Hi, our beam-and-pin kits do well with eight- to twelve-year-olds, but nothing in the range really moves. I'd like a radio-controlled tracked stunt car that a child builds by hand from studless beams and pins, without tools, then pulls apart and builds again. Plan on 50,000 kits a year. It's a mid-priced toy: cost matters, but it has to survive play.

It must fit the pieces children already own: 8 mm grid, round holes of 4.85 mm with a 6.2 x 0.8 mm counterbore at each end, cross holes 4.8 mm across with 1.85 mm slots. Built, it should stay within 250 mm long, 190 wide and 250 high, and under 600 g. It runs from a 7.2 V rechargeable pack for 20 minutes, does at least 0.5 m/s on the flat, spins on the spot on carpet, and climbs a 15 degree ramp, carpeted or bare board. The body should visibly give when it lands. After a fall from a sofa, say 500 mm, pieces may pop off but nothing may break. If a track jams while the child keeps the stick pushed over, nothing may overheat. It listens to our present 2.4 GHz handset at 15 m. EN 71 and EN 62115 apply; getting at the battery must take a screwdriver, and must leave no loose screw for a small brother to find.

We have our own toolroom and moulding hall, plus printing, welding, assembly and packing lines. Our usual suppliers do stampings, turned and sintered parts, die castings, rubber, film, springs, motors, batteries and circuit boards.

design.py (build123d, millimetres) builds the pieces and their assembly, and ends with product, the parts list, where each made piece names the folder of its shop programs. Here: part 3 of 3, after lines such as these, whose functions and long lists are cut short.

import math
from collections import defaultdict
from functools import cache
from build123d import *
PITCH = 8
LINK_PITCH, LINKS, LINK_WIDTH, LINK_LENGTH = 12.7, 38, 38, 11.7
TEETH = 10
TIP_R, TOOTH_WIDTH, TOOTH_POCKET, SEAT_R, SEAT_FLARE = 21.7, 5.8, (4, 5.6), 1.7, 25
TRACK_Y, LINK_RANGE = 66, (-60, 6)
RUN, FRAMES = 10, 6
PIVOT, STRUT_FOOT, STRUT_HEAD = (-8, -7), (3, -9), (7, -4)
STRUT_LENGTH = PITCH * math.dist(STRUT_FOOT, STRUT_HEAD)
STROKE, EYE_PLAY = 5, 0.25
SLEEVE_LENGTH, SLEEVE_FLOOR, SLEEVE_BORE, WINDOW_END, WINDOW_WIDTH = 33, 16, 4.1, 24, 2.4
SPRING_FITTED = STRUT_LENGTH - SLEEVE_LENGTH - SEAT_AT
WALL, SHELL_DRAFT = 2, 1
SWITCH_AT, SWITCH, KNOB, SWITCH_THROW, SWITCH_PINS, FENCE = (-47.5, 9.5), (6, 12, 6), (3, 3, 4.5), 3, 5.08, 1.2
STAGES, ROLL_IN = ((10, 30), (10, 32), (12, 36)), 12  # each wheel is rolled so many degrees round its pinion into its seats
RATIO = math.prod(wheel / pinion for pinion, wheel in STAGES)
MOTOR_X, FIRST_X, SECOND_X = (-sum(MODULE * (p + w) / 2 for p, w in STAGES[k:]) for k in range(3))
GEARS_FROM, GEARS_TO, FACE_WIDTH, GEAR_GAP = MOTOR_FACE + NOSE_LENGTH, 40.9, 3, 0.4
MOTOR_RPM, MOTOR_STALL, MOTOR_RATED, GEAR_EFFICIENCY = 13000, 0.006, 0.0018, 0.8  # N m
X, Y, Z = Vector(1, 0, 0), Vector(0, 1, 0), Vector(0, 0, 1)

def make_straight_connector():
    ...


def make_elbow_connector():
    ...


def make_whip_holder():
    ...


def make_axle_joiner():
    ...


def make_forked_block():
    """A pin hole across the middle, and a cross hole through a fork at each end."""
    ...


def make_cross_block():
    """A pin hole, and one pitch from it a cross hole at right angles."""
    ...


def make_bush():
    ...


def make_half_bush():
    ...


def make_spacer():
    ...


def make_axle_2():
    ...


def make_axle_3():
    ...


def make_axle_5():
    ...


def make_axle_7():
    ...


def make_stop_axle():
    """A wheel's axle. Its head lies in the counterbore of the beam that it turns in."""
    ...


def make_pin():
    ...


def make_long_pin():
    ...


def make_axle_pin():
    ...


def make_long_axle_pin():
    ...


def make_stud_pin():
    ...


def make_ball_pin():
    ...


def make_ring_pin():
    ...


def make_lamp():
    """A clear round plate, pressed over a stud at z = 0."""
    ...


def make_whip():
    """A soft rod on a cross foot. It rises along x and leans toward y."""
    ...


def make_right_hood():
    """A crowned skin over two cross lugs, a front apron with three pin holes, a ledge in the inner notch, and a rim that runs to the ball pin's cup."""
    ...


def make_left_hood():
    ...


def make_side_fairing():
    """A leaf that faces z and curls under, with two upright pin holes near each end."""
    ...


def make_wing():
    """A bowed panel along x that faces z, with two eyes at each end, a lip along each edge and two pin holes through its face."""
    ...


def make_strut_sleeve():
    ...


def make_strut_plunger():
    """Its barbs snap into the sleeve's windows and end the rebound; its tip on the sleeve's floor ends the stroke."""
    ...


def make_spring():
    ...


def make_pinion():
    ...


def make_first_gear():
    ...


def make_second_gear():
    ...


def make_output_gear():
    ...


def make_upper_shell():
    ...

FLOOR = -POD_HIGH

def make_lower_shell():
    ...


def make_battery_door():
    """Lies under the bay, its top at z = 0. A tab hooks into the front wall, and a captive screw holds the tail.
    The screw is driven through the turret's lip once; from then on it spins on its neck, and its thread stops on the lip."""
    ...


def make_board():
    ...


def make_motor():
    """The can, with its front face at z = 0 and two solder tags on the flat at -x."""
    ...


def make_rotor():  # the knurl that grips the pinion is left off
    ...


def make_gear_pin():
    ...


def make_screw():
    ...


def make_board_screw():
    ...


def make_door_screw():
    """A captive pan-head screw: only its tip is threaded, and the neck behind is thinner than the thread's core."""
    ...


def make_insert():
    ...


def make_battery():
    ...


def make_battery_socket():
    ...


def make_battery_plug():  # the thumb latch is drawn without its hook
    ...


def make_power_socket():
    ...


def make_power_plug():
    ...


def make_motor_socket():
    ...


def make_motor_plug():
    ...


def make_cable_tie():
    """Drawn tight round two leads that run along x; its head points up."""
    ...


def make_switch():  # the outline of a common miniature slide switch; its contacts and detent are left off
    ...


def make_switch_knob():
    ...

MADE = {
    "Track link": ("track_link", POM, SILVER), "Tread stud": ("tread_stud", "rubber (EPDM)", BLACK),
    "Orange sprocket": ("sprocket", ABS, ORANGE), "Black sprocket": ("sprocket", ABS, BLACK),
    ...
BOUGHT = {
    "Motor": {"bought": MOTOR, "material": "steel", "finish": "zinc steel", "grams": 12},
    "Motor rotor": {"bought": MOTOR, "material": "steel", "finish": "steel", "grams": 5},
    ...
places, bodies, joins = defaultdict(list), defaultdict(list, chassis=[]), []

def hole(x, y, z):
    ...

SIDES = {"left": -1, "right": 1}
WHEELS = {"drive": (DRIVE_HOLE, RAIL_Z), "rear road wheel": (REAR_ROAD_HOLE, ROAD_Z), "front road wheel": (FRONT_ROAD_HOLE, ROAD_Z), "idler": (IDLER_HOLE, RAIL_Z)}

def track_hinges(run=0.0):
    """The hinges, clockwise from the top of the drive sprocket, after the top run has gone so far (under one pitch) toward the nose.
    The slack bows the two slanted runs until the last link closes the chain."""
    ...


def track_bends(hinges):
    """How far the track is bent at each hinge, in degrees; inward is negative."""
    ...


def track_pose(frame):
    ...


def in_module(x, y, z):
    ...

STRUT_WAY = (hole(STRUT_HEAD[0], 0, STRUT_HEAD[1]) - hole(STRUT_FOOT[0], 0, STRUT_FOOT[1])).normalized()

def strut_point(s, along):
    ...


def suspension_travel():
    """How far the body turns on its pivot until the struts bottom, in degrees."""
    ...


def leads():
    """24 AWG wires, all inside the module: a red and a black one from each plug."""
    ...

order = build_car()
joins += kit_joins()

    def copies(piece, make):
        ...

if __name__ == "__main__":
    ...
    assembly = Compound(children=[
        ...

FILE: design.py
        *copies("Straight connector", make_straight_connector),  # Straight connector
        *copies("Elbow connector", make_elbow_connector),  # Elbow connector
        *copies("Whip holder", make_whip_holder),  # Whip holder
        *copies("Axle joiner", make_axle_joiner),  # Axle joiner
        *copies("Forked block", make_forked_block),  # Forked block
        *copies("Cross block", make_cross_block),  # Cross block
        *copies("Bush", make_bush),  # Bush
        *copies("Half bush", make_half_bush),  # Half bush
        *copies("Spacer", make_spacer),  # Spacer
        *copies("Axle 2", make_axle_2),  # Axle 2
        *copies("Axle 3", make_axle_3),  # Axle 3
        *copies("Axle 5", make_axle_5),  # Axle 5
        *copies("Stop axle", make_stop_axle),  # Stop axle
        *copies("Axle 7", make_axle_7),  # Axle 7
        *copies("Pin", make_pin),  # Pin
        *copies("Long pin", make_long_pin),  # Long pin
        *copies("Blue axle pin", make_axle_pin),  # Blue axle pin
        *copies("Black axle pin", make_axle_pin),  # Black axle pin
        *copies("Long axle pin", make_long_axle_pin),  # Long axle pin
        *copies("Stud pin", make_stud_pin),  # Stud pin
        *copies("Ball pin", make_ball_pin),  # Ball pin
        *copies("Ring pin", make_ring_pin),  # Ring pin
        *copies("Lamp stud", make_lamp),  # Lamp stud
        *copies("Whip", make_whip),  # Whip
        *copies("Left hood panel", make_left_hood),  # Left hood panel
        *copies("Right hood panel", make_right_hood),  # Right hood panel
        *copies("Side fairing", make_side_fairing),  # Side fairing
        *copies("Wing", make_wing),  # Wing
        *copies("Strut sleeve", make_strut_sleeve),  # Strut sleeve
        *copies("Strut plunger", make_strut_plunger),  # Strut plunger
        *copies("Strut spring", make_spring),  # Strut spring
        *copies("Upper shell", make_upper_shell),  # Upper shell
        *copies("Lower shell", make_lower_shell),  # Lower shell
        *copies("Battery door", make_battery_door),  # Battery door
        *copies("Pinion", make_pinion),  # Pinion
        *copies("First gear", make_first_gear),  # First gear
        *copies("Second gear", make_second_gear),  # Second gear
        *copies("Output gear", make_output_gear),  # Output gear
        *copies("Receiver board", make_board),  # Receiver board
        *copies("Motor", make_motor),  # Motor
        *copies("Motor rotor", make_rotor),  # Motor rotor
        *copies("Gear pin", make_gear_pin),  # Gear pin
        *copies("Screw", make_screw),  # Screw
        *copies("Board screw", make_board_screw),  # Board screw
        *copies("Door screw", make_door_screw),  # Door screw
        *copies("Door insert", make_insert),  # Door insert
        *copies("Battery pack", make_battery),  # Battery pack
        *copies("Battery socket", make_battery_socket),  # Battery socket
        *copies("Battery plug", make_battery_plug),  # Battery plug
        *copies("Power socket", make_power_socket),  # Power socket
        *copies("Power plug", make_power_plug),  # Power plug
        *copies("Motor socket", make_motor_socket),  # Motor socket
        *copies("Motor plug", make_motor_plug),  # Motor plug
        *copies("Cable tie", make_cable_tie),  # Cable tie
        *copies("Switch", make_switch),  # Switch
        *copies("Switch knob", make_switch_knob),  # Switch knob
    ])

    def hinge(name, on, at, axis=-Y, **more):
        return {"name": name, "type": "hinge", "on": on, "moves": name, "at": list(at), "axis": list(axis), **more}

    joints = [{**hinge("suspension", "chassis", hole(PIVOT[0], 0, PIVOT[1]), Y, range=[0, suspension_travel()]), "moves": "body"},
              {"name": "switch", "type": "slide", "on": "chassis", "moves": "switch", "at": list(in_module(*SWITCH_AT, FLOOR + WALL)), "axis": list(Y),
               "range": [0, SWITCH_THROW], "holds_by": ["Switch-1", "Switch knob-1"]}]
    couples, loops, followers, springs, stops, drives = [], [], [], [], [], []

    for k, (side, s) in enumerate(SIDES.items(), 1):
        joints += [hinge(f"{side} {wheel}", "chassis", (PITCH * x, s * 6 * PITCH, z)) for wheel, (x, z) in WHEELS.items()]
        pins, links = [h + Y * s * TRACK_Y for h in track_hinges()], [f"{side} link {n}" for n in range(1, LINKS + 1)]
        sprockets = {wheel: next(copy for copy in bodies[f"{side} {wheel}"] if "sprocket" in copy) for wheel in WHEELS}
        joints.append({"name": f"{side} track", "type": "slide", "on": "chassis", "moves": links[-1], "at": list(pins[0]), "axis": list(-X), "range": [0, RUN * LINK_PITCH]})
        joints += [hinge(link, before, at, range=[end - bend for end in LINK_RANGE], limp=True)
                   for link, before, at, bend in zip(links[:-1], links[-1:] + links, pins, track_bends(pins))]
        loops.append({"between": links[-2:], "at": list(pins[-1]), "axis": list(Y)})
        couples.append({"follows": f"{side} track", "drive": f"{side} drive", "ratio": LINK_PITCH * TEETH / 360, "between": [bodies[links[-1]][0], sprockets.pop("drive")]})
        followers += [{"joint": f"{side} {wheel}", "between": [sprocket, *(bodies[link][0] for link in links)], "pushed": True} for wheel, sprocket in sprockets.items()]
        train = [("drive", "Output gear", 0), ("second gear", "Second gear", SECOND_X), ("first gear", "First gear", FIRST_X), ("rotor", "Pinion", MOTOR_X)]
        for (slow, wheel, _), (fast, pinion, x), (few, many) in zip(train, train[1:], STAGES[::-1]):
            joints.append(hinge(f"{side} {fast}", "chassis", in_module(x, s * GEARS_FROM, 0)))
            couples.append({"follows": f"{side} {fast}", "drive": f"{side} {slow}", "ratio": -many / few, "between": [f"{pinion}-{k}", f"{wheel}-{k}"]})
        drives.append({"joint": f"{side} drive", "by": [f"Motor-{k}", f"Motor rotor-{k}"], "rated": round(MOTOR_RATED * RATIO * GEAR_EFFICIENCY, 3),
                       "peak": round(MOTOR_STALL * RATIO * GEAR_EFFICIENCY, 3), "speed": round(6 * MOTOR_RPM / RATIO, -2), "brake": False})
        joints += [hinge(f"{side} plunger", "body", strut_point(s, STRUT_LENGTH), Y),
                   {"name": f"{side} strut", "type": "slide", "on": f"{side} plunger", "moves": f"{side} sleeve",
                    "at": list(strut_point(s, SLEEVE_LENGTH)), "axis": list(STRUT_WAY), "range": [0, STROKE]}]
        loops.append({"between": [f"{side} sleeve", "chassis"], "at": list(strut_point(s, 0)), "axis": list(Y)})
        springs.append({"copy": f"Strut spring-{k}", "from": [f"{side} sleeve", list(strut_point(s, SLEEVE_LENGTH))],
                        "to": [f"{side} plunger", list(strut_point(s, SLEEVE_LENGTH + SPRING_FITTED))]})
        # This is the rebound stop. At the other end of the range the plunger's tip meets the sleeve's floor
        stops.append({"joint": "suspension", "at": 0, "between": [f"Strut plunger-{k}", f"Strut sleeve-{k}"]})

    def run(frames):
        """The drives roll the car, and the links bend and straighten on their way round."""
        for frame in frames:
            bends = {f"{side} link {n}": round(bend, 3) for n, bend in enumerate(track_pose(frame)[:-1], 1) for side in SIDES}
            yield {"move": {"roll": math.tau * TIP_R * frame / FRAMES / TEETH, **bends}, "seconds": 0.04, "steady": True}

    product = {
        "name": "RC tracked stunt car kit",
        "yearly": 50000,
        "pieces": {**{piece: dict(zip(("folder", "material", "finish"), made)) for piece, made in MADE.items()}, **BOUGHT},
        "bodies": bodies,
        "joins": joins,
        "joints": joints,
        "couples": couples,
        "loops": loops,
        "followers": followers,
        "springs": springs,
        "stops": stops,
        "drives": drives,
        # The car runs on its tracks, which these raised sprockets drive; it also steers and spins by running them apart
        "rolls": {"along": list(-X), "wheels": [["left drive", "Orange sprocket-1"], ["right drive", "Orange sprocket-4"]]},
        # Battery rail: 7.2 V from the pack, 0.8 A running and 2.6 A with both motors stalled. It runs through the pack's strap fuse, the SM plug, the
        # flying lead and its XH plug, a 1.1 A resettable fuse and the slide switch (two leads, XH plug), which is the hard stop and cuts both drives.
        # Logic rail: 3.3 V, 30 mA, from the board's regulator, for the 2.4 GHz receiver, the controller and the status lamp.
        # Left and right motor: one bridge of a DRV8848 each (2 A peak, limited to 1.33 A by its shunt), a 0.5 A resettable fuse, a PH plug and two leads.
        # The controller reads both shunts, and rests a motor for 5 s once it has drawn over 0.6 A for 1 s. There are no brakes, encoders or other sensors.
        "cables": leads(),
        "order": order,
        "show": [{"move": {"switch": SWITCH_THROW}, "seconds": 0.4}, *run(range(1, RUN * FRAMES + 1)),
                 {"move": {"suspension": suspension_travel()}, "seconds": 0.5}, {"move": {"suspension": 0}, "seconds": 0.5}, *run(range(RUN * FRAMES - 1, -1, -1))],
        "spec": {"size": [220, 170, 222], "grams": 550, "volts": 7.2, "run_hours": 0.33},
    }
